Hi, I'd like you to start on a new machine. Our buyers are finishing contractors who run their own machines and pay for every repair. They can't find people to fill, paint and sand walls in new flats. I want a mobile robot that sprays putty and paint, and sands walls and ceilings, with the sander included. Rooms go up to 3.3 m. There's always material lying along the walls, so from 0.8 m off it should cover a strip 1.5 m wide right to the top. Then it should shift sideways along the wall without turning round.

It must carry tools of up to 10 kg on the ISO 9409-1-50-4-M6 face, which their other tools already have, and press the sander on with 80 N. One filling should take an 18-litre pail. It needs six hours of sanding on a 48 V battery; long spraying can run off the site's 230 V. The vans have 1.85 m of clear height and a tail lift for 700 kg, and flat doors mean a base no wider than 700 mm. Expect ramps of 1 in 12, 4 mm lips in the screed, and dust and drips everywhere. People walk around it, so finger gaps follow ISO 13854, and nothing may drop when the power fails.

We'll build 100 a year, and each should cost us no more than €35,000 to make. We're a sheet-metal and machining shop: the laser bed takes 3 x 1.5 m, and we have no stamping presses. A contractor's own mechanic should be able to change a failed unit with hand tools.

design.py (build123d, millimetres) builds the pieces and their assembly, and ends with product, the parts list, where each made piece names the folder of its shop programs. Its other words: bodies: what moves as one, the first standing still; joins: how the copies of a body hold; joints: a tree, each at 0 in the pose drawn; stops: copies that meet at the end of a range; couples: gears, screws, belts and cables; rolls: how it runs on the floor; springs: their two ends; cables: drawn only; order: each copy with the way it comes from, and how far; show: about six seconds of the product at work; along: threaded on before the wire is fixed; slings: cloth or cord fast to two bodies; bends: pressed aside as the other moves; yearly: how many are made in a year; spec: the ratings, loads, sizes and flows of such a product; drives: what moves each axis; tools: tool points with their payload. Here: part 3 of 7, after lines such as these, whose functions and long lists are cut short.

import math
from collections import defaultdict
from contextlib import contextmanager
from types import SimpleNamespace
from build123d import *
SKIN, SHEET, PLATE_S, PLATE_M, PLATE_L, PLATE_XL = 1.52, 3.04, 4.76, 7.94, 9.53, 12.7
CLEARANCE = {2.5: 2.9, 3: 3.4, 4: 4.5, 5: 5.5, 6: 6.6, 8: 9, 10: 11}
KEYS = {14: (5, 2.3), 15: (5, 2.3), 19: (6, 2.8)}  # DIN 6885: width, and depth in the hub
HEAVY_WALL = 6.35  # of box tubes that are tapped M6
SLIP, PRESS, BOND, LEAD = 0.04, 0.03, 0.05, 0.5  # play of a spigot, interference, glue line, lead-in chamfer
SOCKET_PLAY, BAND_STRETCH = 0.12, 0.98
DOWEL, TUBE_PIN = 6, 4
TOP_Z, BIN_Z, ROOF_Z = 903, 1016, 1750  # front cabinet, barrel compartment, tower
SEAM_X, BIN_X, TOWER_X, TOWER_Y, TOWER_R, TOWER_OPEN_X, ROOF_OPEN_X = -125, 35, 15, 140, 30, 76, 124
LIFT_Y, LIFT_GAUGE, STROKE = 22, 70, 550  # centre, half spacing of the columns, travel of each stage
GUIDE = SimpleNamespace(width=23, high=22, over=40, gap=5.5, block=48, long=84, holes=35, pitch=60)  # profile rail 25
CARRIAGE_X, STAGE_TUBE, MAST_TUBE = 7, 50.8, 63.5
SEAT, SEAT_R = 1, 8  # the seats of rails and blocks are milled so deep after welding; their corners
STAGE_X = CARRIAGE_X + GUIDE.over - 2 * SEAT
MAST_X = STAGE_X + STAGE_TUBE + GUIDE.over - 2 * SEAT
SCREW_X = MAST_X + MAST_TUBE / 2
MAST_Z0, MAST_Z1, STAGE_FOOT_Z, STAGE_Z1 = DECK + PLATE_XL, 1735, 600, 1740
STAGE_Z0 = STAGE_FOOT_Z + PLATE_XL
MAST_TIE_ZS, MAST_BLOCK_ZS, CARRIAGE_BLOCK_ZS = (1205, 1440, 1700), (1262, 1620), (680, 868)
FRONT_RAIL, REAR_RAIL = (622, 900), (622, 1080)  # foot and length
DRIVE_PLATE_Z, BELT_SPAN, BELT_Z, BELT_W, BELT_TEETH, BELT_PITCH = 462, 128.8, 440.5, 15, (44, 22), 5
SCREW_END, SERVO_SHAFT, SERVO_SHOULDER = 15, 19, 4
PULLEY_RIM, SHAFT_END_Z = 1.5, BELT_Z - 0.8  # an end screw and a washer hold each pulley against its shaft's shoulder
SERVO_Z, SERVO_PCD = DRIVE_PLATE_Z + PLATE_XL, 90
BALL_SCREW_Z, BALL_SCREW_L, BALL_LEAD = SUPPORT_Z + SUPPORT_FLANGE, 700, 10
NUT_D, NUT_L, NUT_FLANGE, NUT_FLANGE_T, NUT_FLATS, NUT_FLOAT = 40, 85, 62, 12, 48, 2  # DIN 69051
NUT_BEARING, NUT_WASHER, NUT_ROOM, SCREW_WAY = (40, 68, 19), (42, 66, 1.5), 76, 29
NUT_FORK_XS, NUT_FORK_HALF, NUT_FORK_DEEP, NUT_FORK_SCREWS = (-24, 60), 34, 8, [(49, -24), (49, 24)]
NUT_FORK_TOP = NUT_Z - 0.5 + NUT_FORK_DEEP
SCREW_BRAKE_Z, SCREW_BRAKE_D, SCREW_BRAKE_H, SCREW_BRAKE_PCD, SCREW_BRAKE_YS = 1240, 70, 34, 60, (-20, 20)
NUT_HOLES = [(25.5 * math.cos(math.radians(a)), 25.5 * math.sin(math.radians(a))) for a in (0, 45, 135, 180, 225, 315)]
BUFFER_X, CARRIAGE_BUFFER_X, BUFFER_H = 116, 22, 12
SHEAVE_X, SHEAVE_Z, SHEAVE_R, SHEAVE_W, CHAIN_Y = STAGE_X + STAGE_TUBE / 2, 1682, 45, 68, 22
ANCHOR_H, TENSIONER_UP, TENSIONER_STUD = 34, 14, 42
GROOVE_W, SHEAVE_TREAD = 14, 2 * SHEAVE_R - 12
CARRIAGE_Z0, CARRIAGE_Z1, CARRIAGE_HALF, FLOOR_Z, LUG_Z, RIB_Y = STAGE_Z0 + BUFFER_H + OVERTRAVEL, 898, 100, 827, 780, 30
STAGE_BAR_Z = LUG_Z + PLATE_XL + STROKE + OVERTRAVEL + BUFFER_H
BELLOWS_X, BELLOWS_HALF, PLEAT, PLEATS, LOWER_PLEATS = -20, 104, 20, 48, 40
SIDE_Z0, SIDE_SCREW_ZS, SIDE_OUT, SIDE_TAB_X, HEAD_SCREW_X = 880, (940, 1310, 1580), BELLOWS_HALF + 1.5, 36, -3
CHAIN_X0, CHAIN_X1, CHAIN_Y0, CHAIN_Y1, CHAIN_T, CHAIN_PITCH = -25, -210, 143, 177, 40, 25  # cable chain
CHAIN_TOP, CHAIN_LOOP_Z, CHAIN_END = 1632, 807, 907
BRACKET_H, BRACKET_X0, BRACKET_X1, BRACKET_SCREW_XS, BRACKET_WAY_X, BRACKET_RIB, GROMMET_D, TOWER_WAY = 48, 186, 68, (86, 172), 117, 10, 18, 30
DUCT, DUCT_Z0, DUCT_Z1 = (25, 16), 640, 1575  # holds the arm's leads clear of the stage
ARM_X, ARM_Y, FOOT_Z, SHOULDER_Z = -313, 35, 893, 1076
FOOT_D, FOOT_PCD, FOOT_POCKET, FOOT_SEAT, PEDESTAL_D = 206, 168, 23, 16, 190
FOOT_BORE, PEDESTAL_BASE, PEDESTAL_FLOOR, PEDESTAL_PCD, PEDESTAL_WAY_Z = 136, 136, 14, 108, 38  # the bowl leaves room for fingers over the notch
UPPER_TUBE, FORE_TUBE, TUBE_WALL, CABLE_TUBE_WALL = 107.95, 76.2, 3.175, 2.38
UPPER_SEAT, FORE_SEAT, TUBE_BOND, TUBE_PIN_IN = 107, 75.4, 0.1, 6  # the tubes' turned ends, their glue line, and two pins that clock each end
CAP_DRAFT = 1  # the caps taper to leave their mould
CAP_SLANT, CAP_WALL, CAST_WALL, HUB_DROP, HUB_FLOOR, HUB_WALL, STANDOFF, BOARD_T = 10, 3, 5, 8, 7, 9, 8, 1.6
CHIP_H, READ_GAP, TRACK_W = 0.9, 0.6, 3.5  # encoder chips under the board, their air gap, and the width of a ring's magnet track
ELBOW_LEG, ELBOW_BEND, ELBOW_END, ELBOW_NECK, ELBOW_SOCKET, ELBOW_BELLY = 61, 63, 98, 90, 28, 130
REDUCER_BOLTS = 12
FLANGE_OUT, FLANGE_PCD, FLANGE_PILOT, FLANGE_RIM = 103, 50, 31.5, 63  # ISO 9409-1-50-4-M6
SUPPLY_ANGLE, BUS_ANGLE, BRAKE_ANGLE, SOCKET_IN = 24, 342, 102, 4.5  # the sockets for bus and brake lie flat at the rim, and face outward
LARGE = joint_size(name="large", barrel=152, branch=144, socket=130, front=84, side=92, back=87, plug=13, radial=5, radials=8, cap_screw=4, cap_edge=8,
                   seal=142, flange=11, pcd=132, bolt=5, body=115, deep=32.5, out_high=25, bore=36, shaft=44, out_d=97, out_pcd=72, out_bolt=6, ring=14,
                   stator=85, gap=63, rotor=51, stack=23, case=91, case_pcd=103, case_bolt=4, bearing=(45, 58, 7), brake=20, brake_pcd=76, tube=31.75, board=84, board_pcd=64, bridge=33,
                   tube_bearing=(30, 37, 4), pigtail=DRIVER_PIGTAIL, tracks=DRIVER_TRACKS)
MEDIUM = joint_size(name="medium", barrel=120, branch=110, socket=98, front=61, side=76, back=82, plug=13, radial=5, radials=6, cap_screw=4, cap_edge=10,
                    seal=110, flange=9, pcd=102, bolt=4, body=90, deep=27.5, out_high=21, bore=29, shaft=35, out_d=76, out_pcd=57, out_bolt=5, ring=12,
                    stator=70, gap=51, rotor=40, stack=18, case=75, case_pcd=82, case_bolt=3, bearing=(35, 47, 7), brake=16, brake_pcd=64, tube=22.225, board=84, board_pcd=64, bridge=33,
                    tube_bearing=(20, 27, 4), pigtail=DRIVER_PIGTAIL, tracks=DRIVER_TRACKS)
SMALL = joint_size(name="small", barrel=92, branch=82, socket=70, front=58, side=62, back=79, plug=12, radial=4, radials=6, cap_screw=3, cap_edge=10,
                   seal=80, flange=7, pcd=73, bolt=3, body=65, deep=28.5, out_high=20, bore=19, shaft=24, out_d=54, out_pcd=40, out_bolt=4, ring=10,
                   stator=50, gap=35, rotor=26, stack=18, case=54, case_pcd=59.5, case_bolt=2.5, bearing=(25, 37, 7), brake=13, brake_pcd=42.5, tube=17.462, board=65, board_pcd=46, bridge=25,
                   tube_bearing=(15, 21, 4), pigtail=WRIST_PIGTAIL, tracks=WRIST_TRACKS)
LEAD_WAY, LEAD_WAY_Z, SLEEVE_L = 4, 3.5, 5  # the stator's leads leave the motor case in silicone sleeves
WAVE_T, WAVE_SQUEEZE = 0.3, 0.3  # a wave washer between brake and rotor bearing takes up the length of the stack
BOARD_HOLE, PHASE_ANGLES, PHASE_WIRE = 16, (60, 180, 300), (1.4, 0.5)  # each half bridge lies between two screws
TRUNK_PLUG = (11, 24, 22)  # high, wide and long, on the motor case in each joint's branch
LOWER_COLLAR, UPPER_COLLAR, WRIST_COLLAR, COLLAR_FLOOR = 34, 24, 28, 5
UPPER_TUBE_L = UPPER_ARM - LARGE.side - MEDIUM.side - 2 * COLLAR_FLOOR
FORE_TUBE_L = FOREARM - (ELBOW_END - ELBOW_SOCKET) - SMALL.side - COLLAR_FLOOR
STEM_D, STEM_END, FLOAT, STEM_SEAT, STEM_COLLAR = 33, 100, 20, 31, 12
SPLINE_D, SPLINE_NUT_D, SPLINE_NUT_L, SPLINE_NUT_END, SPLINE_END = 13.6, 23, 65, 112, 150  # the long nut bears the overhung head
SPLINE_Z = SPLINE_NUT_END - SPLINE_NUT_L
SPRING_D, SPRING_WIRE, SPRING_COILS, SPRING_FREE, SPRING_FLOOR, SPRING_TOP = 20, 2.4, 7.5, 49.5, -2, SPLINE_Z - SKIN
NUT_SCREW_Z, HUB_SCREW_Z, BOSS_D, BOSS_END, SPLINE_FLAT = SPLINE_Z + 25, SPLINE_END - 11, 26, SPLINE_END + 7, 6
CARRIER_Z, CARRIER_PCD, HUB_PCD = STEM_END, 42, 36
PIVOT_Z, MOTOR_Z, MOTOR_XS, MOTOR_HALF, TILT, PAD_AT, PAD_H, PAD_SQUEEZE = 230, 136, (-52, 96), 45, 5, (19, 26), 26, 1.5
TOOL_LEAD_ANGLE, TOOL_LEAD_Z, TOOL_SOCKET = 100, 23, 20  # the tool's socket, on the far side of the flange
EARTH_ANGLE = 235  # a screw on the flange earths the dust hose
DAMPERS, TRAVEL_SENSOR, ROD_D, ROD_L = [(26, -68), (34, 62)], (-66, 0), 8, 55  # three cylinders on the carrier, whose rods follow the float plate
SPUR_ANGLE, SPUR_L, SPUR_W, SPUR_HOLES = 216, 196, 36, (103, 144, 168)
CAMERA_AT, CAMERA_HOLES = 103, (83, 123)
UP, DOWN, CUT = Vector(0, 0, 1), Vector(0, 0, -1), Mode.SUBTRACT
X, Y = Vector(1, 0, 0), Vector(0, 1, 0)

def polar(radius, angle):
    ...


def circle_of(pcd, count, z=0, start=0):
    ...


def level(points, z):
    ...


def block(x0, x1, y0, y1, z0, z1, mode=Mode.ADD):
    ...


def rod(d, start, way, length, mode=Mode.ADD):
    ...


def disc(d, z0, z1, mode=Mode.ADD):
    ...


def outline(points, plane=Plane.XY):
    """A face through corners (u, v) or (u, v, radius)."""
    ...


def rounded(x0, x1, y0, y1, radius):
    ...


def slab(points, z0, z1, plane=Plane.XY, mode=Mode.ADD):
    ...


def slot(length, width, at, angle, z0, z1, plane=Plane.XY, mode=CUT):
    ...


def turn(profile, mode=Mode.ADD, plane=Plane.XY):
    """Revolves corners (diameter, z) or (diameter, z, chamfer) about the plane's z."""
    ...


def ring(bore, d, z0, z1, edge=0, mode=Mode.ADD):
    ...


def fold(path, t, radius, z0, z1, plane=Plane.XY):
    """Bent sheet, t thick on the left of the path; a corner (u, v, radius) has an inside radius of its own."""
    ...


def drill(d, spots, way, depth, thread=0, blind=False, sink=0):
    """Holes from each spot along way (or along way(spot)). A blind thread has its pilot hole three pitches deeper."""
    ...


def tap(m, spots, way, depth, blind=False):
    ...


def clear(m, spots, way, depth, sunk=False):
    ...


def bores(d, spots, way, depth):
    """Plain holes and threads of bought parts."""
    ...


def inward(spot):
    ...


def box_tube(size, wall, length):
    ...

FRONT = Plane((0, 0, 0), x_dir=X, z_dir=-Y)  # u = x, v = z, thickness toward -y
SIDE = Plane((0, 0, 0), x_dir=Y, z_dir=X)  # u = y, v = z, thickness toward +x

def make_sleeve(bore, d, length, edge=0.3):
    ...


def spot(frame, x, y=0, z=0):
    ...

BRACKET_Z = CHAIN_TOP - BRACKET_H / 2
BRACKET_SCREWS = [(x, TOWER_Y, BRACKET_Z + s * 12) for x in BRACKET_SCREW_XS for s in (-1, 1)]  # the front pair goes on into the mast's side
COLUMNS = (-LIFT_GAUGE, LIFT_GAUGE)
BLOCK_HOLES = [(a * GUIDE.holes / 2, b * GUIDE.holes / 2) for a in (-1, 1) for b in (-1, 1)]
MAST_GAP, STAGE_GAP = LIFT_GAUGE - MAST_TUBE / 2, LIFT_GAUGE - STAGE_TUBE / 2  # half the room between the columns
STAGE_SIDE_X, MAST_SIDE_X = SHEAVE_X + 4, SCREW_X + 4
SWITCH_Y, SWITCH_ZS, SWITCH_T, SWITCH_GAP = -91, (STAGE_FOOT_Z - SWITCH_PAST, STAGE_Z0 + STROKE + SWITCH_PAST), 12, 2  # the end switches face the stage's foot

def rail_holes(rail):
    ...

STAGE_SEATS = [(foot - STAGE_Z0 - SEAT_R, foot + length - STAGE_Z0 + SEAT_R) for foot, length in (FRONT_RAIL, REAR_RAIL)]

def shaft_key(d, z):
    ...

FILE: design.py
def make_ball_screw():
    top, shoulder, end = (z - BALL_SCREW_Z for z in (SCREW_BRAKE_Z + 30, BELT_Z + BELT_W + PULLEY_RIM, SHAFT_END_Z))
    with BuildPart() as spindle:
        turn([(0, end), (SCREW_END, end, 0.5), (SCREW_END, shoulder), (20, shoulder, 0.3), (20, 0), (25, 0), (25, BALL_SCREW_L, 1), (SCREW_END, BALL_SCREW_L), (SCREW_END, top, 0.5), (0, top)])
        shaft_key(SCREW_END, top - 22)
        shaft_key(SCREW_END, BELT_Z - BALL_SCREW_Z)
        bores(6, [(0, 0, end)], UP, 16)
    return spindle.part

def make_ball_nut():
    with BuildPart() as nut:
        disc(NUT_FLANGE, 0, NUT_FLANGE_T)
        block(-NUT_FLANGE, NUT_FLANGE, -NUT_FLATS / 2, NUT_FLATS / 2, 0, NUT_FLANGE_T, Mode.INTERSECT)
        turn([(0, 0), (NUT_D, 0), (NUT_D, NUT_L, 1), (0, NUT_L)])
        disc(25.3, 0, NUT_L, CUT)
        bores(6.6, level(NUT_HOLES, 0), UP, NUT_FLANGE_T)
    return nut.part


def make_nut_bearing():
    bore, d, high = NUT_BEARING
    with BuildPart() as races:
        turn([(bore + SLIP / 2, 0, LEAD), (d - 6, 0, LEAD), (d - 6, 3), (d, 3, LEAD), (d, high, LEAD), (bore + 8, high, LEAD), (bore + 8, high - 2), (bore + SLIP / 2, high - 2, LEAD)])
    return races.part


def make_nut_spacer():
    return make_sleeve(9, 16, STAGE_FOOT_Z - NUT_FORK_TOP)


def make_nut_fork():
    """Hangs under the stage's foot; its walls flank the flats of the nut's flange, and its floor lies just under it."""
    (x0, x1), wall = NUT_FORK_XS, NUT_FLATS / 2 + NUT_FLOAT
    with BuildPart() as fork:
        slab(rounded(x0, x1, -NUT_FORK_HALF, NUT_FORK_HALF, 3), -PLATE_XL, 0)
        slot(SCREW_WAY - 2 * x0, SCREW_WAY, (x0, 0), 0, -PLATE_XL, 0)
        slab(rounded(2 * x0, NUT_FLANGE / 2 + 2 * NUT_FLOAT, -wall, wall, SEAT_R), -NUT_FORK_DEEP, 0, mode=CUT)
        tap(8, level(NUT_FORK_SCREWS, 0), DOWN, PLATE_XL)
    return fork.part


def belt_radius(count):
    return count * BELT_PITCH / math.tau - 0.57


def make_belt_pulley(count, bore, hub=0):
    """Only the small one has a hub and flanges, so that the belt slides on with it."""
    d, (key, deep), low, high = 2 * belt_radius(count), KEYS[bore], -PULLEY_RIM, BELT_W + PULLEY_RIM
    flanged = [(d + 5, low), (d + 5, -0.5), (d, -0.5), (d, BELT_W + 0.5), (d + 5, BELT_W + 0.5), (d + 5, high), (bore + 10, high), (bore + 10, high + hub, 0.5)]
    with BuildPart() as pulley:
        turn([(bore, low), *(flanged if hub else [(d, low, 0.5), (d, high, 0.5)]), (bore, high + hub)])
        block(-bore / 2 - deep, 0, -key / 2, key / 2, low, high + hub, CUT)  # keyway
    return pulley.part


def make_belt():
    with BuildPart() as belt:
        for grow, mode in ((1.7, Mode.ADD), (0, CUT)):
            big, small = (belt_radius(n) + grow for n in BELT_TEETH)
            lean = math.degrees(math.acos((big - small) / BELT_SPAN))
            ends = [[Vector(*polar(r, s * lean)) + X * x for s in (1, -1)] for r, x in ((big, 0), (small, BELT_SPAN))]
            with BuildSketch():
                with BuildLine():
                    ThreePointArc(ends[0][0], (-big, 0), ends[0][1])
                    ThreePointArc(ends[1][0], (BELT_SPAN + small, 0), ends[1][1])
                    for a, b in zip(*ends):
                        Line(a, b)
                make_face()
            extrude(amount=BELT_W, dir=UP, mode=mode)
    return belt.part


def make_lift_servo():
    with BuildPart() as motor:
        slab(rounded(-40, 40, -40, 40, 5), 0, 8)
        slab([(x * a, y * b) for a, b, order in ((1, 1, 1), (-1, 1, -1), (-1, -1, 1), (1, -1, -1)) for x, y in ((40, 16), (16, 40))[::order]], 8, 168)
        disc(70, -3, 0)
        block(-12, 12, 40, 54, 120, 146)  # plug
        disc(25.2, -3, 40, CUT)
        bores(5.5, circle_of(SERVO_PCD, 4, 0, 45), UP, 8)
    return motor.part


def make_lift_servo_shaft():
    with BuildPart() as shaft:
        turn([(0, SHAFT_END_Z - SERVO_Z), (SERVO_SHAFT, SHAFT_END_Z - SERVO_Z, 0.5), (SERVO_SHAFT, -SERVO_SHOULDER), (25, -SERVO_SHOULDER), (25, 39.8, 0.5), (0, 39.8)])
        shaft_key(SERVO_SHAFT, BELT_Z - SERVO_Z)
        bores(6, [(0, 0, SHAFT_END_Z - SERVO_Z)], UP, 16)
    return shaft.part


def make_plain_shaft(d, z0, z1):
    with BuildPart() as shaft:
        turn([(0, z0), (d, z0, 0.5), (d, z1, 0.5), (0, z1)])
    return shaft.part


def make_guide_rail(length):
    """Stands on x = 0 and runs up z."""
    half = [(0, -GUIDE.width / 2), (9, -GUIDE.width / 2), (12, -8.3), (15, -8.3), (18, -GUIDE.width / 2), (GUIDE.high, -GUIDE.width / 2)]
    with BuildPart() as rail:
        slab(half + [(x, -y) for x, y in half[::-1]], 0, length)
        bores(7, [(0, 0, z) for z in rail_holes((0, length))], X, GUIDE.high)
        bores(11, [(GUIDE.high, 0, z) for z in rail_holes((0, length))], -X, 9)
    return rail.part


def make_guide_block():
    half = [(0, -GUIDE.width / 2 - 0.1), (9.1, -GUIDE.width / 2 - 0.1), (12.1, -8.4), (14.9, -8.4), (17.9, -GUIDE.width / 2 - 0.1), (GUIDE.high + 0.1, -GUIDE.width / 2 - 0.1)]
    with BuildPart() as runner:
        block(GUIDE.gap, GUIDE.over, -GUIDE.block / 2, GUIDE.block / 2, -29, 29)
        block(GUIDE.gap, GUIDE.over - 1, 0.5 - GUIDE.block / 2, GUIDE.block / 2 - 0.5, -GUIDE.long / 2, GUIDE.long / 2)
        slab(half + [(x, -y) for x, y in half[::-1]], -GUIDE.long, GUIDE.long, mode=CUT)
        bores(6, [(GUIDE.over, y, z) for y, z in BLOCK_HOLES], -X, 9)
    return runner.part


def make_stage_column():
    half = STAGE_TUBE / 2
    with BuildPart() as column:
        box_tube(STAGE_TUBE, HEAVY_WALL, STAGE_Z1 - STAGE_Z0)
        for s, (z0, z1) in zip((-1, 1), STAGE_SEATS):  # each rail is set against its seat's shoulder
            slab([(-GUIDE.width / 2, z0, SEAT_R), (STAGE_TUBE, z0), (STAGE_TUBE, z1), (-GUIDE.width / 2, z1, SEAT_R)], *sorted((s * (half - SEAT), s * STAGE_TUBE)), SIDE, CUT)
        tap(6, [(SEAT - half, 0, z - STAGE_Z0) for z in rail_holes(FRONT_RAIL)], X, HEAVY_WALL - SEAT)
        tap(6, [(half - SEAT, 0, z - STAGE_Z0) for z in rail_holes(REAR_RAIL)], -X, HEAVY_WALL - SEAT)
        for s in (-1, 1):
            drill(20, [(0, s * half, SHEAVE_Z - STAGE_Z0)], Y * -s, HEAVY_WALL)
            tap(5, [(STAGE_SIDE_X - SHEAVE_X, s * half, z - STAGE_Z0) for z in SIDE_SCREW_ZS], Y * -s, HEAVY_WALL)
    return column.part


def make_stage_foot():
    """Its tongue carries the carriage's lower buffer; its right rear corner is cut away for the cable duct."""
    front, rear, tongue, neck, cut = STAGE_X - 6, MAST_X - SWITCH_T - SWITCH_GAP, CARRIAGE_BUFFER_X - 13, MAST_GAP - 3, STAGE_X + STAGE_TUBE + 5
    tail = SCREW_X + NUT_FORK_XS[1]
    left = [(tongue, -13, 6), (front, -24, 6), (front, -101, 4), (rear, -101, 4), (rear, -neck, 6), (tail, -neck, 4)]
    right = [(tail, neck, 4), (rear, neck, 10), (cut, 62, 10), (cut, 101, 4), (front, 101, 4), (front, 24, 6), (tongue, 13, 6)]
    with BuildPart() as foot:
        slab(left + right, STAGE_FOOT_Z, STAGE_Z0)
        rod(NUT_D + 2 * NUT_FLOAT, (SCREW_X, 0, STAGE_FOOT_Z), UP, PLATE_XL, CUT)
        block(SCREW_X, tail, -SCREW_WAY / 2, SCREW_WAY / 2, STAGE_FOOT_Z, STAGE_Z0, CUT)  # the foot comes from the front, over the nut
        block(SCREW_X - NUT_ROOM / 2, SCREW_X + NUT_ROOM / 2, -MAST_GAP, MAST_GAP, STAGE_FOOT_Z, STAGE_FOOT_Z + SEAT, CUT)  # the washer's seat, milled after welding
        clear(8, [(SCREW_X + x, y, STAGE_Z0) for x, y in NUT_FORK_SCREWS], DOWN, PLATE_XL)
        tap(6, [(CARRIAGE_BUFFER_X, 0, STAGE_Z0)], DOWN, PLATE_XL)
    return foot.part


def make_stage_bar():
    """Ties the columns, and reaches between the chains with the carriage's upper buffer."""
    half = [(CARRIAGE_BUFFER_X - 12, -12, 6), (SHEAVE_X - 12, -12, 6), (SHEAVE_X - 12, -STAGE_GAP), (SHEAVE_X + 12, -STAGE_GAP)]
    with BuildPart() as bar:
        slab(half + [(p[0], -p[1], *p[2:]) for p in half[::-1]], STAGE_BAR_Z, STAGE_BAR_Z + PLATE_XL)
        tap(6, [(CARRIAGE_BUFFER_X, 0, STAGE_BAR_Z)], UP, PLATE_XL)
    return bar.part


def make_stage_head():
    with BuildPart() as head:
        slab(rounded(BELLOWS_X, STAGE_X + STAGE_TUBE + 2, -SIDE_OUT, SIDE_OUT, 2), STAGE_Z1, STAGE_Z1 + PLATE_M)
        for s in (-1, 1):
            tap(3, [(HEAD_SCREW_X, s * SIDE_OUT, STAGE_Z1 + PLATE_M / 2)], Y * -s, 7, blind=True)
    return head.part


def make_sheave():
    rim, outer, inner = SHEAVE_TREAD + 16, CHAIN_Y + GROOVE_W / 2, CHAIN_Y - GROOVE_W / 2
    half = [(36, SHEAVE_W / 2 - 12), (42 - PRESS / 2, SHEAVE_W / 2 - 12), (42 - PRESS / 2, SHEAVE_W / 2, LEAD), (rim, SHEAVE_W / 2, 1), (rim, outer), (SHEAVE_TREAD, outer), (SHEAVE_TREAD, inner), (rim, inner)]
    with BuildPart() as sheave:
        turn([(p[0], -p[1], *p[2:]) for p in half] + half[::-1])
    return sheave.part


SHEAVE_PIN_L = 2 * LIFT_GAUGE + STAGE_TUBE - 0.5


def make_sheave_pin():
    with BuildPart() as pin:
        turn([(0, -4), (25, -4, 1), (25, 0), (20 - SLIP, 0), (20 - SLIP, SHEAVE_PIN_L, 1), (0, SHEAVE_PIN_L)])
        tap(8, [(0, 0, SHEAVE_PIN_L)], DOWN, 16, blind=True)
    return pin.part


def make_sheave_spacer():
    return make_sleeve(20.2, 25, STAGE_GAP - SHEAVE_W / 2 - 0.1)


def make_chain_anchor(stud):
    with BuildPart() as anchor:
        disc(8, -stud, 0)
        block(-7, 7, -7, 7, 0, ANCHOR_H)
        block(-8, 8, -3, 3, 14, ANCHOR_H, CUT)
        rod(4, (0, -7, 27), Y, 14)
    return anchor.part


def make_stage_side():
    wall, out, long = LIFT_GAUGE + STAGE_TUBE / 2, SIDE_OUT, STAGE_Z1 - SIDE_Z0
    with BuildPart() as side:
        fold([(BELLOWS_X, out), (SHEAVE_X - 14, out), (SHEAVE_X - 14, wall), (SHEAVE_X + 18, wall)], SKIN, SKIN, 0, long)
        block(BELLOWS_X, SIDE_TAB_X, out, out + SKIN, -PLATE_M, long + PLATE_M)  # a tab at each end, for the stage's head
        clear(3, [(HEAD_SCREW_X, out, z) for z in (-PLATE_M / 2, long + PLATE_M / 2)], Y, SKIN)
        for z in (SHEAVE_Z - SIDE_Z0, STAGE_Z1 - SHEAVE_Z):  # room for the sheave's pin, either way up
            block(SHEAVE_X - 22, SHEAVE_X + 20, wall - 1, out + 2, z - 16, z + 16, CUT)
        clear(5, [(STAGE_SIDE_X, wall, z) for z in sorted({v for s in SIDE_SCREW_ZS for v in (s - SIDE_Z0, STAGE_Z1 - s)})], Y, SKIN)
    return side.part


def make_mast_side():
    wall, out = LIFT_GAUGE + MAST_TUBE / 2, TOWER_Y - LIFT_Y - 2 * SKIN
    with BuildPart() as side:
        fold([(26, out), (SCREW_X - 16, out), (SCREW_X - 16, wall), (SCREW_X + 22, wall)], SKIN, SKIN, SIDE_Z0, ROOF_Z - 3)
        clear(5, [(MAST_SIDE_X, wall, z) for z in SIDE_SCREW_ZS[:2]], Y, SKIN)
        drill(TOWER_WAY + 6, [(BRACKET_WAY_X, out, BRACKET_Z)], Y, SKIN)
        drill(6.4, [(x, out, z) for x, _, z in BRACKET_SCREWS[:2]], Y, SKIN)  # clinch nuts
    return side.part


DUCT_Y = TOWER_Y - 2 * SKIN - DUCT[1] / 2


def make_cable_duct():
    x, y = DUCT
    with BuildPart() as duct:
        slab(rounded(-x / 2, x / 2, -y / 2, y / 2, 1), DUCT_Z0, DUCT_Z1)
        block(1 - x / 2, x / 2 - 1, 1 - y / 2, y / 2 - 1, DUCT_Z0, DUCT_Z1, CUT)
    return duct.part


CARRIAGE_FACE, CARRIAGE_SEAT_Y = CARRIAGE_X - PLATE_XL, LIFT_GAUGE - GUIDE.block / 2 - 2
FLOOR_TOP, ARM_SIDE = FLOOR_Z + PLATE_XL, ARM_Y - LIFT_Y
CHAIN_MID = (CHAIN_Y0 + CHAIN_Y1) / 2
CHAIN_END_SCREWS = [(CHAIN_MID, CHAIN_END - 11 + s * 5.5) for s in (-1, 1)]  # one above the other, between the cheeks
CHAIN_TOP_SCREWS = [(CHAIN_X0, BRACKET_Z + s * 12) for s in (-1, 1)]


def make_carriage_back():
    with BuildPart() as back:
        slab(rounded(-CARRIAGE_HALF, CARRIAGE_HALF, CARRIAGE_Z0, CARRIAGE_Z1, 3), CARRIAGE_FACE, CARRIAGE_X, SIDE)
        for s in (-1, 1):  # the blocks' seats
            block(CARRIAGE_X - SEAT, CARRIAGE_X, s * CARRIAGE_SEAT_Y, s * CARRIAGE_HALF, CARRIAGE_Z0, CARRIAGE_Z1, CUT)
        clear(6, [(CARRIAGE_FACE, c + y, z + dz) for c in COLUMNS for z in CARRIAGE_BLOCK_ZS for y, dz in BLOCK_HOLES], X, PLATE_XL)
    return back.part


PEDESTAL_SCREWS, PEDESTAL_DOWELS, FOOT_DOWEL = circle_of(PEDESTAL_PCD, 6, 0, 30), circle_of(PEDESTAL_PCD, 2), (0, FOOT_PCD / 2)


def make_carriage_floor():
    nose, wide, under = PEDESTAL_BASE / 2, PEDESTAL_D / 2, Pos(ARM_X, ARM_SIDE, FLOOR_TOP)
    side = [(-60, wide), (CHAIN_X1 - CHAIN_T, wide), (ARM_X, nose)]
    with BuildPart() as floor:
        slab([(CARRIAGE_FACE, 6 - CARRIAGE_HALF), (CARRIAGE_FACE, CARRIAGE_HALF - 6), *((x, ARM_SIDE + y) for x, y in side), *((x, ARM_SIDE - y) for x, y in side[::-1])], FLOOR_Z, FLOOR_TOP)
        rod(2 * nose, (ARM_X, ARM_SIDE, FLOOR_Z), UP, PLATE_XL)
        tap(8, [spot(under, *p) for p in PEDESTAL_SCREWS], DOWN, PLATE_XL)
        drill(DOWEL, [spot(under, *p) for p in PEDESTAL_DOWELS], DOWN, PLATE_XL)
    return floor.part


def make_carriage_rib():
    with BuildPart() as rib:
        slab([(CARRIAGE_FACE, FLOOR_Z), (ARM_X - 20, FLOOR_Z), (ARM_X - 20, FLOOR_Z - 16), (CARRIAGE_FACE - 16, CARRIAGE_Z0 + 12), (CARRIAGE_FACE, CARRIAGE_Z0 + 12)], -PLATE_M / 2, PLATE_M / 2, FRONT)
        drill(60, [(-90, -PLATE_M / 2, FLOOR_Z - 66)], Y, PLATE_M)
    return rib.part


def make_carriage_lug():
    """The upper one takes the chains; each meets a buffer on the stage."""
    with BuildPart() as lug:
        slab([(CARRIAGE_X, -38), (38, -38, 6), (38, 38, 6), (CARRIAGE_X, 38)], LUG_Z, LUG_Z + PLATE_XL)
        clear(8, [(SHEAVE_X - SHEAVE_R, s * CHAIN_Y, LUG_Z) for s in (-1, 1)], UP, PLATE_XL)
    return lug.part


def make_chain_horn():
    """Takes the cable chain's moving end."""
    x = CHAIN_X1 - CHAIN_T / 2
    with BuildPart() as horn:
        slab([(98, FLOOR_TOP), (128, FLOOR_TOP), (CHAIN_Y1, CHAIN_END - 36, 4), (CHAIN_Y1, CHAIN_END + 10, 4), (CHAIN_Y0 - 10, CHAIN_END + 10, 4), (98, FLOOR_TOP + 24, 4)], x - PLATE_S, x, SIDE)
        tap(5, [(x, y, z) for y, z in CHAIN_END_SCREWS], -X, PLATE_S)
    return horn.part


def make_chain_bracket():
    with BuildPart() as bracket:
        fold([(CHAIN_X0 - CHAIN_T / 2, CHAIN_Y1), (BRACKET_X1, CHAIN_Y1), (BRACKET_X1, TOWER_Y), (BRACKET_X0, TOWER_Y)], PLATE_S, PLATE_S, CHAIN_TOP - BRACKET_H, CHAIN_TOP)
        clear(5, BRACKET_SCREWS, Y, PLATE_S)
        clear(5, [(x, CHAIN_Y1, z) for x, z in CHAIN_TOP_SCREWS], Y, PLATE_S)
        drill(TOWER_WAY, [(BRACKET_WAY_X, TOWER_Y, BRACKET_Z)], Y, PLATE_S)
        drill(GROMMET_D, [(BRACKET_X1, CHAIN_MID, BRACKET_Z)], X, PLATE_S)  # after bending, as it lies close to both bends
    return bracket.part


def make_bracket_rib():
    """One along each edge of the chain's bracket."""
    x, y = BRACKET_X1 + PLATE_S, TOWER_Y + PLATE_S
    with BuildPart() as rib:
        slab([(BRACKET_X0, y), (BRACKET_X0, y + BRACKET_RIB, 2), (x + BRACKET_RIB, y + BRACKET_RIB, 16), (x + BRACKET_RIB, CHAIN_Y1, 2), (x, CHAIN_Y1), (x, y, PLATE_S)], 0, SHEET)
    return rib.part


def make_cable_chain():
    width = CHAIN_Y1 - CHAIN_Y0 - 14  # between the cheeks
    half, bend, middle = CHAIN_T / 2, (CHAIN_X0 - CHAIN_X1) / 2, (CHAIN_X0 + CHAIN_X1) / 2
    links = [Pos(CHAIN_X0, 0, CHAIN_LOOP_Z + k * CHAIN_PITCH) for k in range((CHAIN_TOP - CHAIN_LOOP_Z) // CHAIN_PITCH - 1)]
    links += [Pos(CHAIN_X1, 0, CHAIN_LOOP_Z + k * CHAIN_PITCH) for k in range(3)] + [Pos(middle, 0, CHAIN_LOOP_Z) * Rot(0, 15 * k, 0) * Pos(bend, 0, 0) for k in range(1, 12)]
    with BuildPart() as chain:
        with BuildSketch(FRONT) as band:
            with Locations((middle, CHAIN_LOOP_Z)):
                Circle(bend + half)
                Circle(bend - half, mode=CUT)
                Rectangle(4 * bend, 2 * bend, align=(Align.CENTER, Align.MIN), mode=CUT)
            for x, top in ((CHAIN_X0, CHAIN_TOP), (CHAIN_X1, CHAIN_END)):
                with Locations((x, CHAIN_LOOP_Z)):
                    Rectangle(CHAIN_T, top - CHAIN_LOOP_Z, align=(Align.CENTER, Align.MIN))
        joints = [link * Pos(s * half, 0, CHAIN_PITCH / 2) * outline(rounded(-8, 8, -2, 2, 0), FRONT) for link in links for s in (-1, 1)]
        cheek = band.sketch.face().cut(*joints).face()
        bars = [link * Pos(s * (half - 2.5), CHAIN_MID, 0) * Solid.make_box(3, width, 15, Plane((-1.5, -width / 2, -7.5))) for link in links for s in (-1, 1)]
        ends = [Solid.make_box(t, width, 22, Plane((x - half, CHAIN_MID - width / 2, top - 22))) for x, top, t in ((CHAIN_X1, CHAIN_END, 7), (CHAIN_X0, CHAIN_TOP, 4))]
        add([*(Solid.extrude(Pos(0, y, 0) * cheek, Y * 7) for y in (CHAIN_Y0, CHAIN_Y1 - 7)), *bars, *ends], clean=False)
        bores(5.5, [(CHAIN_X1 - half, y, z) for y, z in CHAIN_END_SCREWS], X, 7)
        bores(5, [(x, CHAIN_Y1, z) for x, z in CHAIN_TOP_SCREWS], -Y, 7)
    return chain.part


def make_bellows(low, high, pleats, fold_t=2):
    """One closes the lift's front above the carriage, and one below it."""
    z0, z1 = low + 2, high - 2
    zigzag = [(BELLOWS_X + (PLEAT + 2 - fold_t) * (1 - k % 2), z0 + (z1 - z0) * k / (2 * pleats)) for k in range(2 * pleats + 1)]
    with BuildPart() as bellows:
        slab(zigzag + [(x + fold_t, z) for x, z in zigzag[::-1]], -BELLOWS_HALF, BELLOWS_HALF, FRONT)
        for z in (low, z1):  # end frames
            block(BELLOWS_X, BELLOWS_X + PLEAT + 2, -BELLOWS_HALF, BELLOWS_HALF, z, z + 2)
    return bellows.part


def make_limit_switch():
    with BuildPart() as switch:
        block(-SWITCH_T, 0, -9, 9, -20, 20)
        bores(4.5, [(0, 0, s * 12) for s in (-1, 1)], -X, SWITCH_T)
        bores(7.6, [(-SWITCH_T, 0, s * 12) for s in (-1, 1)], X, 4.5)
    return switch.part


# ================================================================ arm
def seam_plane(j, shift=0):
    """The slanted face that the cap lies on; its normal points into the cap."""
    slant = math.radians(CAP_SLANT)
    return Plane((0, 0, j.seam), x_dir=(math.cos(slant), 0, -math.sin(slant)), z_dir=(-math.sin(slant), 0, -math.cos(slant))).offset(shift)


def cap_screws(j):
    return [(x, y, j.seam - x * math.tan(math.radians(CAP_SLANT))) for x, y, _ in circle_of(j.cap_pcd, 3, 0, 60)]


def reducer_bolts(j, z):
    return circle_of(j.pcd, REDUCER_BOLTS, z, 180 / REDUCER_BOLTS)


def radial_spots(j, d, z):
    return circle_of(d, j.radials, z, 180 / j.radials)


def socket_holes(j, plane):
    """The countersunk screws round a socket; plane: at its mouth, z inward."""
    outer = [plane.from_local_coords(p) for p in radial_spots(j, j.branch, j.plug / 2)]
    clear(j.radial, outer, lambda p: plane.from_local_coords((0, 0, j.plug / 2)) - p, (j.branch - j.socket) / 2 + 1, sunk=True)


def branch_plane(j):
    return Plane((j.side, 0, 0), x_dir=UP, z_dir=-X)


def housing_body(j, stock=0):
    """The T of barrel and branch, with stock on the three faces that are machined."""
    with BuildPart() as body:
        disc(j.barrel, -j.back - 20, j.front - 1 + stock)
        rod(j.branch, (0, 0, 0), X, j.side + stock)
        fillet([e for e in body.edges() if e.geom_type not in (GeomType.CIRCLE, GeomType.LINE)], 3)
        split(bisect_by=seam_plane(j, stock), keep=Keep.BOTTOM)
    return body.part


def housing_room(j, stock=0, past=0):
    """The cored inside: open at three ends, with the reducer's seat and three bosses for the cap's screws."""
    inside, seat = j.barrel - 2 * CAST_WALL, j.seat - j.ring
    with BuildPart() as room:
        rod(j.socket - 7, (0, 0, 0), X, j.side + 1 + past)
        disc(j.barrel - 0.5, seat - 2, j.front + 1, CUT)
        mouth = j.seal - 2 * stock
        turn([(0, -j.back - past), (inside, -j.back - past), (inside, seat - 4), (inside - 8, seat), (j.body - 2 * stock, seat), (j.body - 2 * stock, j.seat + stock), (mouth, j.seat + stock), (mouth, j.front + past), (0, j.front + past)])
        for x, y, z in cap_screws(j):
            rod(2 * j.cap_screw + 4, (x, y, z + 16), DOWN, 16 + 3 + stock, CUT)
            block_at = Plane((x, y, z), x_dir=(x, y, 0), z_dir=UP)
            slab([(0, -j.cap_screw - 2), (6, -j.cap_screw - 2), (6, j.cap_screw + 2), (0, j.cap_screw + 2)], -3 - stock, 16, block_at, CUT)
    return room.part


def housing(j):
    body, room = housing_body(j), housing_room(j)
    with BuildPart() as casting:
        add(body)
        add(room, mode=CUT)
        turn([(0, 0), (j.socket + 1.6, 0), (j.socket, 0.8), (j.socket, j.plug), (0, j.plug)], CUT, branch_plane(j))
        turn([(0, j.front - 1), (j.seal + 1.6, j.front - 1), (j.seal, j.front - 1.8), (0, j.front - 1.8)], CUT)
        tap(j.bolt, reducer_bolts(j, j.seat), DOWN, j.ring + 1)
        tap(j.cap_screw, cap_screws(j), UP, 9, blind=True)
        socket_holes(j, branch_plane(j))
    return casting.part


def cap_screw_length(j):
    return 10 if j.cap_screw == 3 else 12


def drafted_post(d, at, z, mode=Mode.ADD):
    """From z up to the middle of the joint; d across at z, and wider upward."""
    with Locations((*at, z)):
        Cone(d / 2, d / 2 - z * math.tan(math.radians(CAP_DRAFT)), -z, align=(Align.CENTER, Align.CENTER, Align.MIN), mode=mode)


def cap_back(j):
    return round(j.barrel - 2 * (j.back + j.seam) * math.tan(math.radians(CAP_DRAFT)), 1)


def cap_room(j):
    with BuildPart() as room:
        drafted_post(cap_back(j) - 2 * CAP_WALL, (0, 0), CAP_WALL - j.back)
        fillet(room.edges().sort_by(Axis.Z)[0], j.cap_edge - CAP_WALL)
        for x, y, _ in cap_screws(j):  # bosses
            with Locations((x, y, -j.back)):
                Cone(j.cap_screw + 3, j.cap_screw + 3 - j.back * math.tan(math.radians(CAP_DRAFT)), j.back, align=(Align.CENTER, Align.CENTER, Align.MIN), mode=CUT)
        split(bisect_by=seam_plane(j), keep=Keep.TOP)
    return room.part


def cap(j):
    room, seat = cap_room(j), cap_screw_length(j) - 7
    with BuildPart() as shell:
        drafted_post(cap_back(j), (0, 0), -j.back)
        fillet(shell.edges().sort_by(Axis.Z)[0], j.cap_edge)
        with BuildPart() as bead:  # its face is bedded on a formed-in-place gasket
            drafted_post(cap_back(j) + 2.4, (0, 0), -j.back)
            split(bisect_by=seam_plane(j, 3), keep=Keep.BOTTOM)
        split(bisect_by=seam_plane(j), keep=Keep.TOP)
        add(room, mode=CUT)
        for x, y, z in cap_screws(j):
            rod(CLEARANCE[j.cap_screw], (x, y, z + 2), DOWN, j.back, CUT)
            key = 1.5 * j.cap_screw + 1.6
            turn([(0, 0), (key, 0), (key + 2 * j.back * math.tan(math.radians(CAP_DRAFT)), j.back), (0, j.back)], CUT, Plane((x, y, z - seat), z_dir=DOWN))
    return shell.part


def spigot_threads(j, z):
    tap(j.radial, radial_spots(j, j.socket - SOCKET_PLAY, z), inward, HUB_WALL + 0.6)


def hub(j):
    end, floor, pilot = j.front + j.plug, j.out + HUB_FLOOR, j.shaft + 6 - SLIP
    with BuildPart() as output:
        turn([(j.tube_seat + BOND, j.out - 2, 0.3), (pilot, j.out - 2, 0.3), (pilot, j.out), (j.socket - SOCKET_PLAY, j.out, LEAD), (j.socket - SOCKET_PLAY, end, 1), (j.socket - 2 * HUB_WALL, end, LEAD),
              (j.socket - 2 * HUB_WALL, floor), (j.tube_seat + BOND, floor, 0.3)])
        clear(j.out_bolt, circle_of(j.out_pcd, 8, floor), DOWN, HUB_FLOOR)
        spigot_threads(j, j.front + j.plug / 2)
    return output.part


def stepped_tube(d, wall, seat, z0, z1, lengths):
    """Stock tube with a turned seat at each end."""
    a, b = z0 + lengths[0], z1 - lengths[1]
    with BuildPart() as tube:
        turn([(d - 2 * wall, z0), (seat, z0, 0.3), (seat, a), (d, a), (d, b), (seat, b), (seat, z1, 0.3), (d - 2 * wall, z1)])
    return tube.part


def cable_tube(j):
    """Stops on its shoulder in the hub, and runs in a bearing beside the output's encoder ring."""
    return stepped_tube(j.tube, CABLE_TUBE_WALL, j.tube_seat, j.ring_z, j.out + HUB_FLOOR, (j.shaft_end - j.ring_z + j.tube_bearing[2] + 1, HUB_FLOOR + 2))


def rotor_shaft(j):
    seat, bore, od, width = j.rear - 9, *j.bearing
    pocket, floor = j.tube_bearing[1] + BOND, j.shaft_end + j.tube_bearing[2]
    throat = min(j.bore, j.tube_bearing[1] - 2)
    with BuildPart() as shaft:
        turn([(j.shaft + BOND, j.rear - 2.5, 0.3), (j.rotor + 4, j.rear - 2.5, 0.3), (j.rotor + 4, j.stack_top), (j.rotor - BOND, j.stack_top), (j.rotor - BOND, j.floor), (bore + PRESS / 2, j.floor),
              (bore + PRESS / 2, j.floor - width), (bore - 1 - BOND, j.floor - width - 1.5), (bore - 1 - BOND, j.brake_end - 0.5), (bore - 2 - BOND, j.brake_end - 0.5),
              (bore - 2 - BOND, j.shaft_end, 0.3), (pocket, j.shaft_end, 0.3), (pocket, floor), (throat, floor), (throat, seat), (j.shaft + BOND, seat)])
    return shaft.part


def motor_encoder_ring(j):
    bore, inner, outer = j.bearing[0] - 2, j.tracks[0] - TRACK_W, j.tracks[0] + TRACK_W
    with BuildPart() as magnet:
        turn([(bore, j.brake_end - 0.5), (outer, j.brake_end - 0.5, 0.3), (outer, j.ring_z), (inner, j.ring_z), (inner, j.shaft_end), (bore, j.shaft_end)])
    return magnet.part


def output_encoder_ring(j):
    bore, outer = j.tube_seat + BOND, j.tracks[1] + TRACK_W
    with BuildPart() as magnet:  # its nose stops on the bearing's inner ring
        turn([(bore, j.shaft_end), (bore + 1.6, j.shaft_end), (bore + 1.6, j.shaft_end - 0.5), (outer, j.shaft_end - 0.5), (outer, j.ring_z), (bore, j.ring_z)])
    return magnet.part


def trunk_plug(j):
    high, wide, long = TRUNK_PLUG
    with BuildPart() as plug_pair:
        block(0, j.case / 2 + high, -wide / 2, wide / 2, j.rear - 8 - long, j.rear - 8)
        disc(j.case + BOND, j.case_end, j.rear, CUT)  # saddle
    return plug_pair.part


def motor_case(j):
    """The rotor bearing's outer ring slides in a plain through bore, H7."""
    rim, seat = j.rear - 4, j.bearing[1] + SLIP / 2
    with BuildPart() as case:
        turn([(j.stator + BOND, j.rear, LEAD), (j.body - 0.6, j.rear, 0.3), (j.body - 0.6, rim, 0.3), (j.case, rim), (j.case, j.case_end, LEAD), (seat, j.case_end, 0.3),
              (seat, j.floor, 0.3), (j.stator - 4, j.floor), (j.stator - 4, j.stack_end), (j.stator + BOND, j.stack_end)])
        clear(j.case_bolt, circle_of(j.case_pcd, 4, j.rear, 45), DOWN, 4)
        tap(3, circle_of(j.brake_pcd, 3, j.case_end, 60), UP, 9)
        drill(LEAD_WAY, [(*polar(j.case / 2, angle), j.floor + LEAD_WAY_Z) for angle in PHASE_ANGLES], inward, (j.case - j.stator) / 2 + 3)  # the stator's leads
    return case.part


def wave_washer(j):
    """Four waves; it bears on the bearing's outer ring alone."""
    bore, od, width = j.bearing
    inner, low, high = (bore + od) / 2 + 0.8, j.case_end - WAVE_SQUEEZE / 2, j.floor - width + WAVE_SQUEEZE / 2
    middle, rise, quarter = (low + high - WAVE_T) / 2, (high - low - WAVE_T) / 2, (inner + od) / 16
    with BuildPart() as washer:
        with BuildSketch(FRONT):
            with BuildLine():
                for up in (0, WAVE_T):
                    for k in range(-2, 3):
                        ThreePointArc(((2 * k - 1) * quarter, middle + up), (2 * k * quarter, middle + up + rise * (-1) ** k), ((2 * k + 1) * quarter, middle + up))
                for s in (-1, 1):
                    Line((5 * s * quarter, middle), (5 * s * quarter, middle + WAVE_T))
            make_face()
        extrude(amount=od, both=True)
        ring(inner, od - 0.4, low - 1, high + 1, mode=Mode.INTERSECT)
    return washer.part


def band(j):
    with BuildPart() as cover:
        turn([(BAND_STRETCH * j.branch, 0), (j.branch + 6, 0, 0.8), (j.branch + 6, j.band, 1.2), (BAND_STRETCH * j.branch, j.band)])
    return cover.part


def on_bridge(j, angle, along, out):
    """A place on the half bridge that lies at an angle round the board."""
    return tuple(a + b for a, b in zip(polar(j.bridge + out, angle), polar(along, angle - 90)))


def board(j):
    with BuildPart() as pcb:
        disc(j.board, 0, BOARD_T)
        disc(BOARD_HOLE, 0, BOARD_T, CUT)
        bores(3.2, circle_of(j.board_pcd, 3), UP, BOARD_T)
        bores(1.75, [(*on_bridge(j, angle, *PHASE_WIRE), 0) for angle in PHASE_ANGLES], UP, BOARD_T)
        bores(j.pigtail[1], [(*polar(r, SUPPLY_ANGLE), 0) for r in j.pigtail[0]], UP, BOARD_T)
    return pcb.part


def tube_pins(d, z):
    return circle_of(d, 2, z, 90)


def collar(j, tube, seat, length):
    """Joins a tube to a housing's socket: z runs from the socket's mouth along the tube."""
    with BuildPart() as neck:
        turn([(j.socket - 2 * HUB_WALL, -j.plug, LEAD), (j.socket - SOCKET_PLAY, -j.plug, 1), (j.socket - SOCKET_PLAY, 0.3), (j.branch + 6, 0.3, LEAD), (j.branch + 6, COLLAR_FLOOR + TUBE_PIN_IN + 3), (tube + 6, length, 0.5),
              (seat + 2 * TUBE_BOND, length, LEAD), (seat + 2 * TUBE_BOND, COLLAR_FLOOR), (min(tube - 2 * TUBE_WALL, j.socket - 2 * HUB_WALL), COLLAR_FLOOR),
              *([(tube - 2 * TUBE_WALL, -2), (j.socket - 2 * HUB_WALL, -2)] if tube - 2 * TUBE_WALL < j.socket - 2 * HUB_WALL else [])])
        spigot_threads(j, -j.plug / 2)
        drill(TUBE_PIN, tube_pins(j.branch + 6, COLLAR_FLOOR + TUBE_PIN_IN), inward, (j.branch + 6 - seat) / 2 + 0.5)
    return neck.part


def arm_tube(d, seat, length, sockets):
    blank = stepped_tube(d, TUBE_WALL, seat, 0, length, [deep + 0.5 for deep in sockets])
    with BuildPart() as tube:
        add(blank)
        drill(TUBE_PIN, tube_pins(seat, TUBE_PIN_IN) + tube_pins(seat, length - TUBE_PIN_IN), inward, TUBE_WALL)
    return tube.part


FOOT_H = SHOULDER_Z - LARGE.front - FOOT_Z

def make_arm_foot():
    j, neck = LARGE, FOOT_H - LARGE.band
    with BuildPart() as foot:
        turn([(FOOT_BORE, 0, 1), (FOOT_D, 0, 2), (FOOT_D, 24, 2), (j.barrel - 2, 70), (j.barrel - 2, neck - 1.5, 1.5), (j.branch, neck - 1.5), (j.branch, FOOT_H, 0.3), (j.socket, FOOT_H, 0.8),
              (j.socket, FOOT_H - j.plug), (j.socket - 8, FOOT_H - j.plug), (j.socket - 8, 66), (FOOT_BORE, 54)])
        for angle in range(45, 360, 90):  # pockets for the four bolts
            slot(FOOT_POCKET + 40, FOOT_POCKET, polar(FOOT_PCD / 2 + 20, angle), angle, FOOT_SEAT, FOOT_H)
        clear(8, circle_of(FOOT_PCD, 4, 0, 45), UP, FOOT_SEAT)
        drill(DOWEL, [(*FOOT_DOWEL, 0)], UP, 10, blind=True)
        socket_holes(j, Plane((0, 0, FOOT_H), x_dir=X, z_dir=DOWN))
    return foot.part


def make_pedestal():
    """Dowelled to the carriage; its spigot centres the arm's foot, and a dowel clocks it."""
    high, d, spigot = FOOT_Z - FLOOR_TOP, PEDESTAL_D - 0.5, FOOT_BORE - SOCKET_PLAY
    with BuildPart() as pedestal:
        turn([(80, 0, 1), (PEDESTAL_BASE, 0), (d - 24, 12), (d - 7, 21), (d, 28), (d, high, 1), (spigot, high), (spigot, high + 5, 1), (126, high + 5, LEAD), (126, PEDESTAL_FLOOR), (80, PEDESTAL_FLOOR, 1)])
        clear(8, PEDESTAL_SCREWS, UP, PEDESTAL_FLOOR)
        drill(DOWEL, PEDESTAL_DOWELS, UP, PEDESTAL_FLOOR)
        tap(8, circle_of(FOOT_PCD, 4, high, 45), DOWN, 16, blind=True)
        drill(DOWEL, [(*FOOT_DOWEL, high)], DOWN, 10, blind=True)
        drill(18, [(d / 2, 0, PEDESTAL_WAY_Z)], -X, 34)  # cable way
    return pedestal.part


def elbow_bend(wall):
    """The bend from J3's socket (z) to the forearm (x), less a wall: two mirrored skins between its outer and its inner line."""
    r0, r1, start, belly = MEDIUM.branch / 2 - wall, ELBOW_NECK / 2 - wall, MEDIUM.band, 0.9 * wall
    outer = [(-r0, start), (-r0, 55), (belly - 24, 127 - belly), (10, ELBOW_LEG + r1), (ELBOW_BEND, ELBOW_LEG + r1)]
    inner = [(r0, start), (r0, start + 1.5 + 0.4 * wall), (56 - belly, 15.5 + belly), (ELBOW_BEND - 3 - 0.4 * wall, ELBOW_LEG - r1), (ELBOW_BEND, ELBOW_LEG - r1)]
    widths = [2 * r for r in (r0, r0, ELBOW_BELLY / 2 - wall, r1, r1)]
    skins = [Face.make_bezier_surface([[(a[0], 0, a[1]), (a[0], s * w, a[1]), (b[0], s * w, b[1]), (b[0], 0, b[1])] for a, b, w in zip(outer, inner, widths)], [[1, 1 / 3, 1 / 3, 1]] * 5) for s in (-1, 1)]
    ends = [Face(Wire([e for skin in skins for e in skin.edges() if on_end(e.center())])) for on_end in (lambda p: p.Z < start + 0.01, lambda p: p.X > ELBOW_BEND - 0.01)]
    return Solid(Shell([*skins, *ends]))


ELBOW_MOUTH = Plane((ELBOW_END, 0, ELBOW_LEG), x_dir=UP, z_dir=-X)


def elbow_body(wall=0, past=0):
    bend = elbow_bend(wall)
    with BuildPart() as body:
        add(bend)
        disc(MEDIUM.branch - 2 * wall, -past, MEDIUM.band)
        rod(ELBOW_NECK - 2 * wall, (ELBOW_BEND, 0, ELBOW_LEG), X, ELBOW_END - ELBOW_BEND + past)
    return body.part


ELBOW_WALL = 9


def make_elbow():
    j, outer, inner, seat = MEDIUM, elbow_body(), elbow_body(ELBOW_WALL, 1), FORE_SEAT + 2 * TUBE_BOND
    with BuildPart() as elbow:
        add(outer)
        add(inner, mode=CUT)
        turn([(0, 0), (j.socket + 1.6, 0), (j.socket, 0.8), (j.socket, j.plug), (0, j.plug)], CUT)
        turn([(0, 0), (seat + 1.6, 0), (seat, 0.8), (seat, ELBOW_SOCKET), (0, ELBOW_SOCKET)], CUT, ELBOW_MOUTH)
        drill(TUBE_PIN, [ELBOW_MOUTH.from_local_coords(p) for p in tube_pins(ELBOW_NECK, ELBOW_SOCKET - TUBE_PIN_IN)], lambda p: Y * -p.Y, (ELBOW_NECK - FORE_SEAT) / 2 + 0.5)
        socket_holes(j, Plane.XY)
    return elbow.part


FLANGE_L, FLANGE_EARTH = FLANGE_OUT - SMALL.front, (*polar(SMALL.barrel / 2 - 1, EARTH_ANGLE), TOOL_LEAD_Z)


def make_tool_flange():
    """ISO 9409-1-50-4-M6."""
    j = SMALL
    with BuildPart() as flange:
        turn([(j.socket, 0, 0.8), (j.branch, 0, 0.3), (j.branch, j.band + 0.3), (j.barrel - 2, j.band + 0.3, LEAD), (j.barrel - 2, FLANGE_L - 9), (j.barrel - 8, FLANGE_L - 6),
              (FLANGE_RIM - SLIP / 2, FLANGE_L - 6), (FLANGE_RIM - SLIP / 2, FLANGE_L, LEAD), (FLANGE_PILOT, FLANGE_L, LEAD), (FLANGE_PILOT, FLANGE_L - 6), (26, FLANGE_L - 6), (26, FLANGE_L - 11), (j.socket - 6, FLANGE_L - 11), (j.socket - 6, j.plug), (j.socket, j.plug)])
        tap(6, circle_of(FLANGE_PCD, 4, FLANGE_L, 45), DOWN, 11)
        drill(6, [(FLANGE_PCD / 2, 0, FLANGE_L)], DOWN, 7, blind=True)
        tap(TOOL_SOCKET, [(*polar(j.barrel / 2 - 1, TOOL_LEAD_ANGLE), TOOL_LEAD_Z)], inward, 15)  # fine thread
        tap(5, [FLANGE_EARTH], inward, 14)
        socket_holes(j, Plane.XY)
    return flange.part


def make_wrist_socket():
    with BuildPart() as socket:
        turn([(0, -12), (TOOL_SOCKET, -12, 0.8), (TOOL_SOCKET, 0), (25, 0), (25, 2), (TOOL_SOCKET, 2), (TOOL_SOCKET, 11, 0.8), (0, 11)])
    return socket.part


TOOL_PLUG = Vector(26, 0, 26)  # where the leads leave it


def make_tool_plug():
    with BuildPart() as plug_body:
        turn([(TOOL_SOCKET, 3), (26, 3, 0.8), (26, 14, 0.8), (22, 14), (22, 38, 2), (0, 38), (0, 11), (TOOL_SOCKET, 11)])
        rod(18, TOOL_PLUG, -X, TOOL_PLUG.X)
    return plug_body.part


def reducer_housing(j):
    with BuildPart() as case:
        turn([(j.shaft + 0.6, j.rear - 2), (j.stator, j.rear - 2, 0.3), (j.stator, j.rear), (j.body - SLIP, j.rear, 0.8), (j.body - SLIP, j.seat), (j.seal - 1, j.seat), (j.seal - 1, j.seat + j.flange),
              (j.body, j.seat + j.flange), (j.body, j.out - 1, 0.8), (j.out_d + 0.6, j.out - 1), (j.out_d + 0.6, j.seat + 2), (j.shaft + 0.6, j.seat + 2)])
        bores(CLEARANCE[j.bolt], reducer_bolts(j, j.seat), UP, j.flange)
        bores(j.case_bolt, circle_of(j.case_pcd, 4, j.rear, 45), UP, 8)
    return case.part


def reducer_output(j):
    with BuildPart() as output:
        turn([(j.shaft + 0.6, j.seat + 2.3), (j.out_d, j.seat + 2.3), (j.out_d, j.out, 0.5), (j.shaft + 6, j.out), (j.shaft + 6, j.out - 2.5), (j.shaft + 0.6, j.out - 2.5)])
        bores(j.out_bolt, circle_of(j.out_pcd, 8, j.out), DOWN, 11)
    return output.part


def bought_ring(bore, d, z0, z1):
    with BuildPart() as part:
        ring(bore, d, z0, z1, 0.3)
    return part.part


def stator(j):
    with BuildPart() as motor:
        turn([(j.gap, j.stack_end), (j.gap + 2, j.stack_end), (j.gap + 2, j.stack_end - 5, 1), (j.stator - 6, j.stack_end - 5, 1), (j.stator - 6, j.stack_end), (j.stator, j.stack_end), (j.stator, j.stack_top),
              (j.stator - 6, j.stack_top), (j.stator - 6, j.stack_top + 5, 1), (j.gap + 2, j.stack_top + 5, 1), (j.gap + 2, j.stack_top), (j.gap, j.stack_top)])
    return motor.part


def brake_body(j):
    hub_d, slot_d = j.bearing[0] + 5.6, j.brake_pcd - 5
    with BuildPart() as brake:
        turn([(hub_d, j.case_end), (j.case, j.case_end), (j.case, j.brake_end, 0.5), (hub_d, j.brake_end), (hub_d, j.case_end - 5), (slot_d, j.case_end - 5), (slot_d, j.case_end - 2), (hub_d, j.case_end - 2)])
        bores(3.4, circle_of(j.brake_pcd, 3, j.brake_end, 60), UP, j.brake)
        bores(3, circle_of(j.board_pcd, 3, j.brake_end), UP, 6)
    return brake.part


def brake_disc(j):
    bore, hub_d, rim = j.bearing[0] - 1, j.bearing[0] + 5, j.brake_pcd - 6
    with BuildPart() as rotor:
        turn([(bore, j.case_end - 0.5), (hub_d, j.case_end - 0.5), (hub_d, j.case_end - 2.1), (rim, j.case_end - 2.1), (rim, j.case_end - 4.9), (hub_d, j.case_end - 4.9), (hub_d, j.case_end - 10), (bore, j.case_end - 10)])
    return rotor.part


def lip_seal(j):
    z0, z1, lip = j.front - 7, j.front - 1, j.socket - SOCKET_PLAY
    with BuildPart() as seal:
        turn([(j.seal, z0), (j.seal, z1), (lip + 2, z1), (lip, z0 + 2.5), (lip, z0 + 1.5), (lip + 3, z0 + 1.5), (lip + 4, z1 - 1.5), (j.seal - 3, z1 - 1.5), (j.seal - 3, z0)])
    return seal.part


def make_large_housing():
    return housing(LARGE)


def make_medium_housing():
    return housing(MEDIUM)


def make_small_housing():
    return housing(SMALL)


def make_large_cap():
    return cap(LARGE)


def make_medium_cap():
    return cap(MEDIUM)


def make_small_cap():
    return cap(SMALL)


def make_large_hub():
    return hub(LARGE)


def make_medium_hub():
    return hub(MEDIUM)


def make_small_hub():
    return hub(SMALL)


def make_large_cable_tube():
    return cable_tube(LARGE)


def make_medium_cable_tube():
    return cable_tube(MEDIUM)


def make_small_cable_tube():
    return cable_tube(SMALL)


def make_large_rotor_shaft():
    return rotor_shaft(LARGE)


def make_medium_rotor_shaft():
    return rotor_shaft(MEDIUM)


def make_small_rotor_shaft():
    return rotor_shaft(SMALL)


def make_large_motor_case():
    return motor_case(LARGE)


def make_medium_motor_case():
    return motor_case(MEDIUM)


def make_small_motor_case():
    return motor_case(SMALL)


def make_large_band():
    return band(LARGE)


def make_medium_band():
    return band(MEDIUM)


def make_small_band():
    return band(SMALL)


def make_driver_board():
    return board(LARGE)


def make_wrist_board():
    return board(SMALL)


def make_lower_collar():
    return collar(LARGE, UPPER_TUBE, UPPER_SEAT, LOWER_COLLAR)


def make_upper_collar():
    return collar(MEDIUM, UPPER_TUBE, UPPER_SEAT, UPPER_COLLAR)


def make_wrist_collar():
    return collar(SMALL, FORE_TUBE, FORE_SEAT, WRIST_COLLAR)


def make_upper_arm_tube():
    return arm_tube(UPPER_TUBE, UPPER_SEAT, UPPER_TUBE_L, (LOWER_COLLAR - COLLAR_FLOOR, UPPER_COLLAR - COLLAR_FLOOR))


def make_forearm_tube():
    return arm_tube(FORE_TUBE, FORE_SEAT, FORE_TUBE_L, (WRIST_COLLAR - COLLAR_FLOOR, ELBOW_SOCKET))


# ================================================================ sander
def make_tool_coupling():
    seat, well = SPLINE_NUT_D + BOND, SPRING_D + 1.5
    with BuildPart() as coupling:
        turn([(0, -5), (FLANGE_PILOT - SLIP, -5, LEAD), (FLANGE_PILOT - SLIP, 0), (68, 0, LEAD), (68, 12, 2), (STEM_D, 12), (STEM_D, STEM_END - STEM_COLLAR), (STEM_SEAT, STEM_END - STEM_COLLAR),
              (STEM_SEAT, STEM_END, LEAD), (seat, STEM_END, LEAD), (seat, SPLINE_Z), (well, SPLINE_Z), (well, SPRING_FLOOR), (0, SPRING_FLOOR)])
        clear(6, circle_of(FLANGE_PCD, 4, 0, 45), UP, 12)
        drill(6, [(FLANGE_PCD / 2, 0, 0)], UP, 12)
        tap(3, [(-STEM_D / 2, 0, NUT_SCREW_Z)], X, 5.5)
    return coupling.part


def make_carrier_collar():
    with BuildPart() as collar_ring:
        ring(STEM_SEAT + BOND, 52, STEM_END - STEM_COLLAR, STEM_END, 0.3)
        tap(5, circle_of(CARRIER_PCD, 4, STEM_END, 45), DOWN, STEM_COLLAR)
        tap(5, [(-26, 0, STEM_END - STEM_COLLAR / 2)], X, 11)
    return collar_ring.part


def make_spline_nut():
    with BuildPart() as nut:
        ring(SPLINE_D + 0.1, SPLINE_NUT_D, SPLINE_Z, SPLINE_NUT_END, 0.3)
        for s in (-1, 1):  # the rows of balls
            rod(2.3, (0, s * SPLINE_D / 2, SPLINE_Z + 6), UP, SPLINE_NUT_L - 12)
        block(-SPLINE_NUT_D, 2 - SPLINE_NUT_D / 2, -1.75, 1.75, NUT_SCREW_Z - 2, NUT_SCREW_Z + 18, CUT)  # keyway
    return nut.part


def make_spline_shaft():
    with BuildPart() as shaft:
        turn([(0, SPLINE_Z), (SPLINE_D, SPLINE_Z, 0.3), (SPLINE_D, SPLINE_END, 0.5), (0, SPLINE_END)])
        bores(2.4, [(0, s * SPLINE_D / 2, SPLINE_Z) for s in (-1, 1)], UP, SPLINE_END - SPLINE_Z)
        block(-SPLINE_D, -SPLINE_FLAT, -5, 5, HUB_SCREW_Z - 5, SPLINE_END, CUT)
        bores(6, [(0, 0, SPLINE_Z)], UP, 12)
        bores(6, [(0, 0, SPLINE_END)], DOWN, 12)
    return shaft.part


def make_spring_seat():
    with BuildPart() as seat:
        disc(SPRING_D + 0.5, SPRING_TOP, SPLINE_Z)
        clear(6, [(0, 0, SPRING_TOP)], UP, SKIN)
    return seat.part


def make_spline_hub():
    bore, low, flange = SPLINE_D + SLIP, SPLINE_NUT_END + FLOAT, 6
    with BuildPart() as boss:
        turn([(bore, low, LEAD), (BOSS_D, low, LEAD), (BOSS_D, SPLINE_END - flange), (HUB_PCD + 10, SPLINE_END - flange, LEAD), (HUB_PCD + 10, SPLINE_END, LEAD), (BOSS_D, SPLINE_END), (BOSS_D, BOSS_END, 1),
              (0, BOSS_END), (0, SPLINE_END), (bore, SPLINE_END)])
        clear(6, [(0, 0, BOSS_END)], DOWN, BOSS_END - SPLINE_END)
        tap(5, circle_of(HUB_PCD, 4, SPLINE_END, 45), DOWN, flange)
        tap(5, [(-BOSS_D / 2, 0, HUB_SCREW_Z)], X, 7)
    return boss.part


def make_float_spring():
    with BuildPart() as spring:
        ring(SPRING_D - 2 * SPRING_WIRE, SPRING_D, 0, SPRING_TOP - SPRING_FLOOR)
    return spring.part


SPUR = Rot(0, 0, SPUR_ANGLE)
CAMERA_SCREWS = [tuple(spot(SPUR, r))[:2] for r in CAMERA_HOLES]
HOOK_SCREWS = [(SPUR_L - 10, s * 8) for s in (-1, 1)]
PADS, PAD_STUD = [(sx * PAD_AT[0], sy * PAD_AT[1]) for sx in (-1, 1) for sy in (-1, 1)], 16
CYLINDERS = [*DAMPERS, TRAVEL_SENSOR]
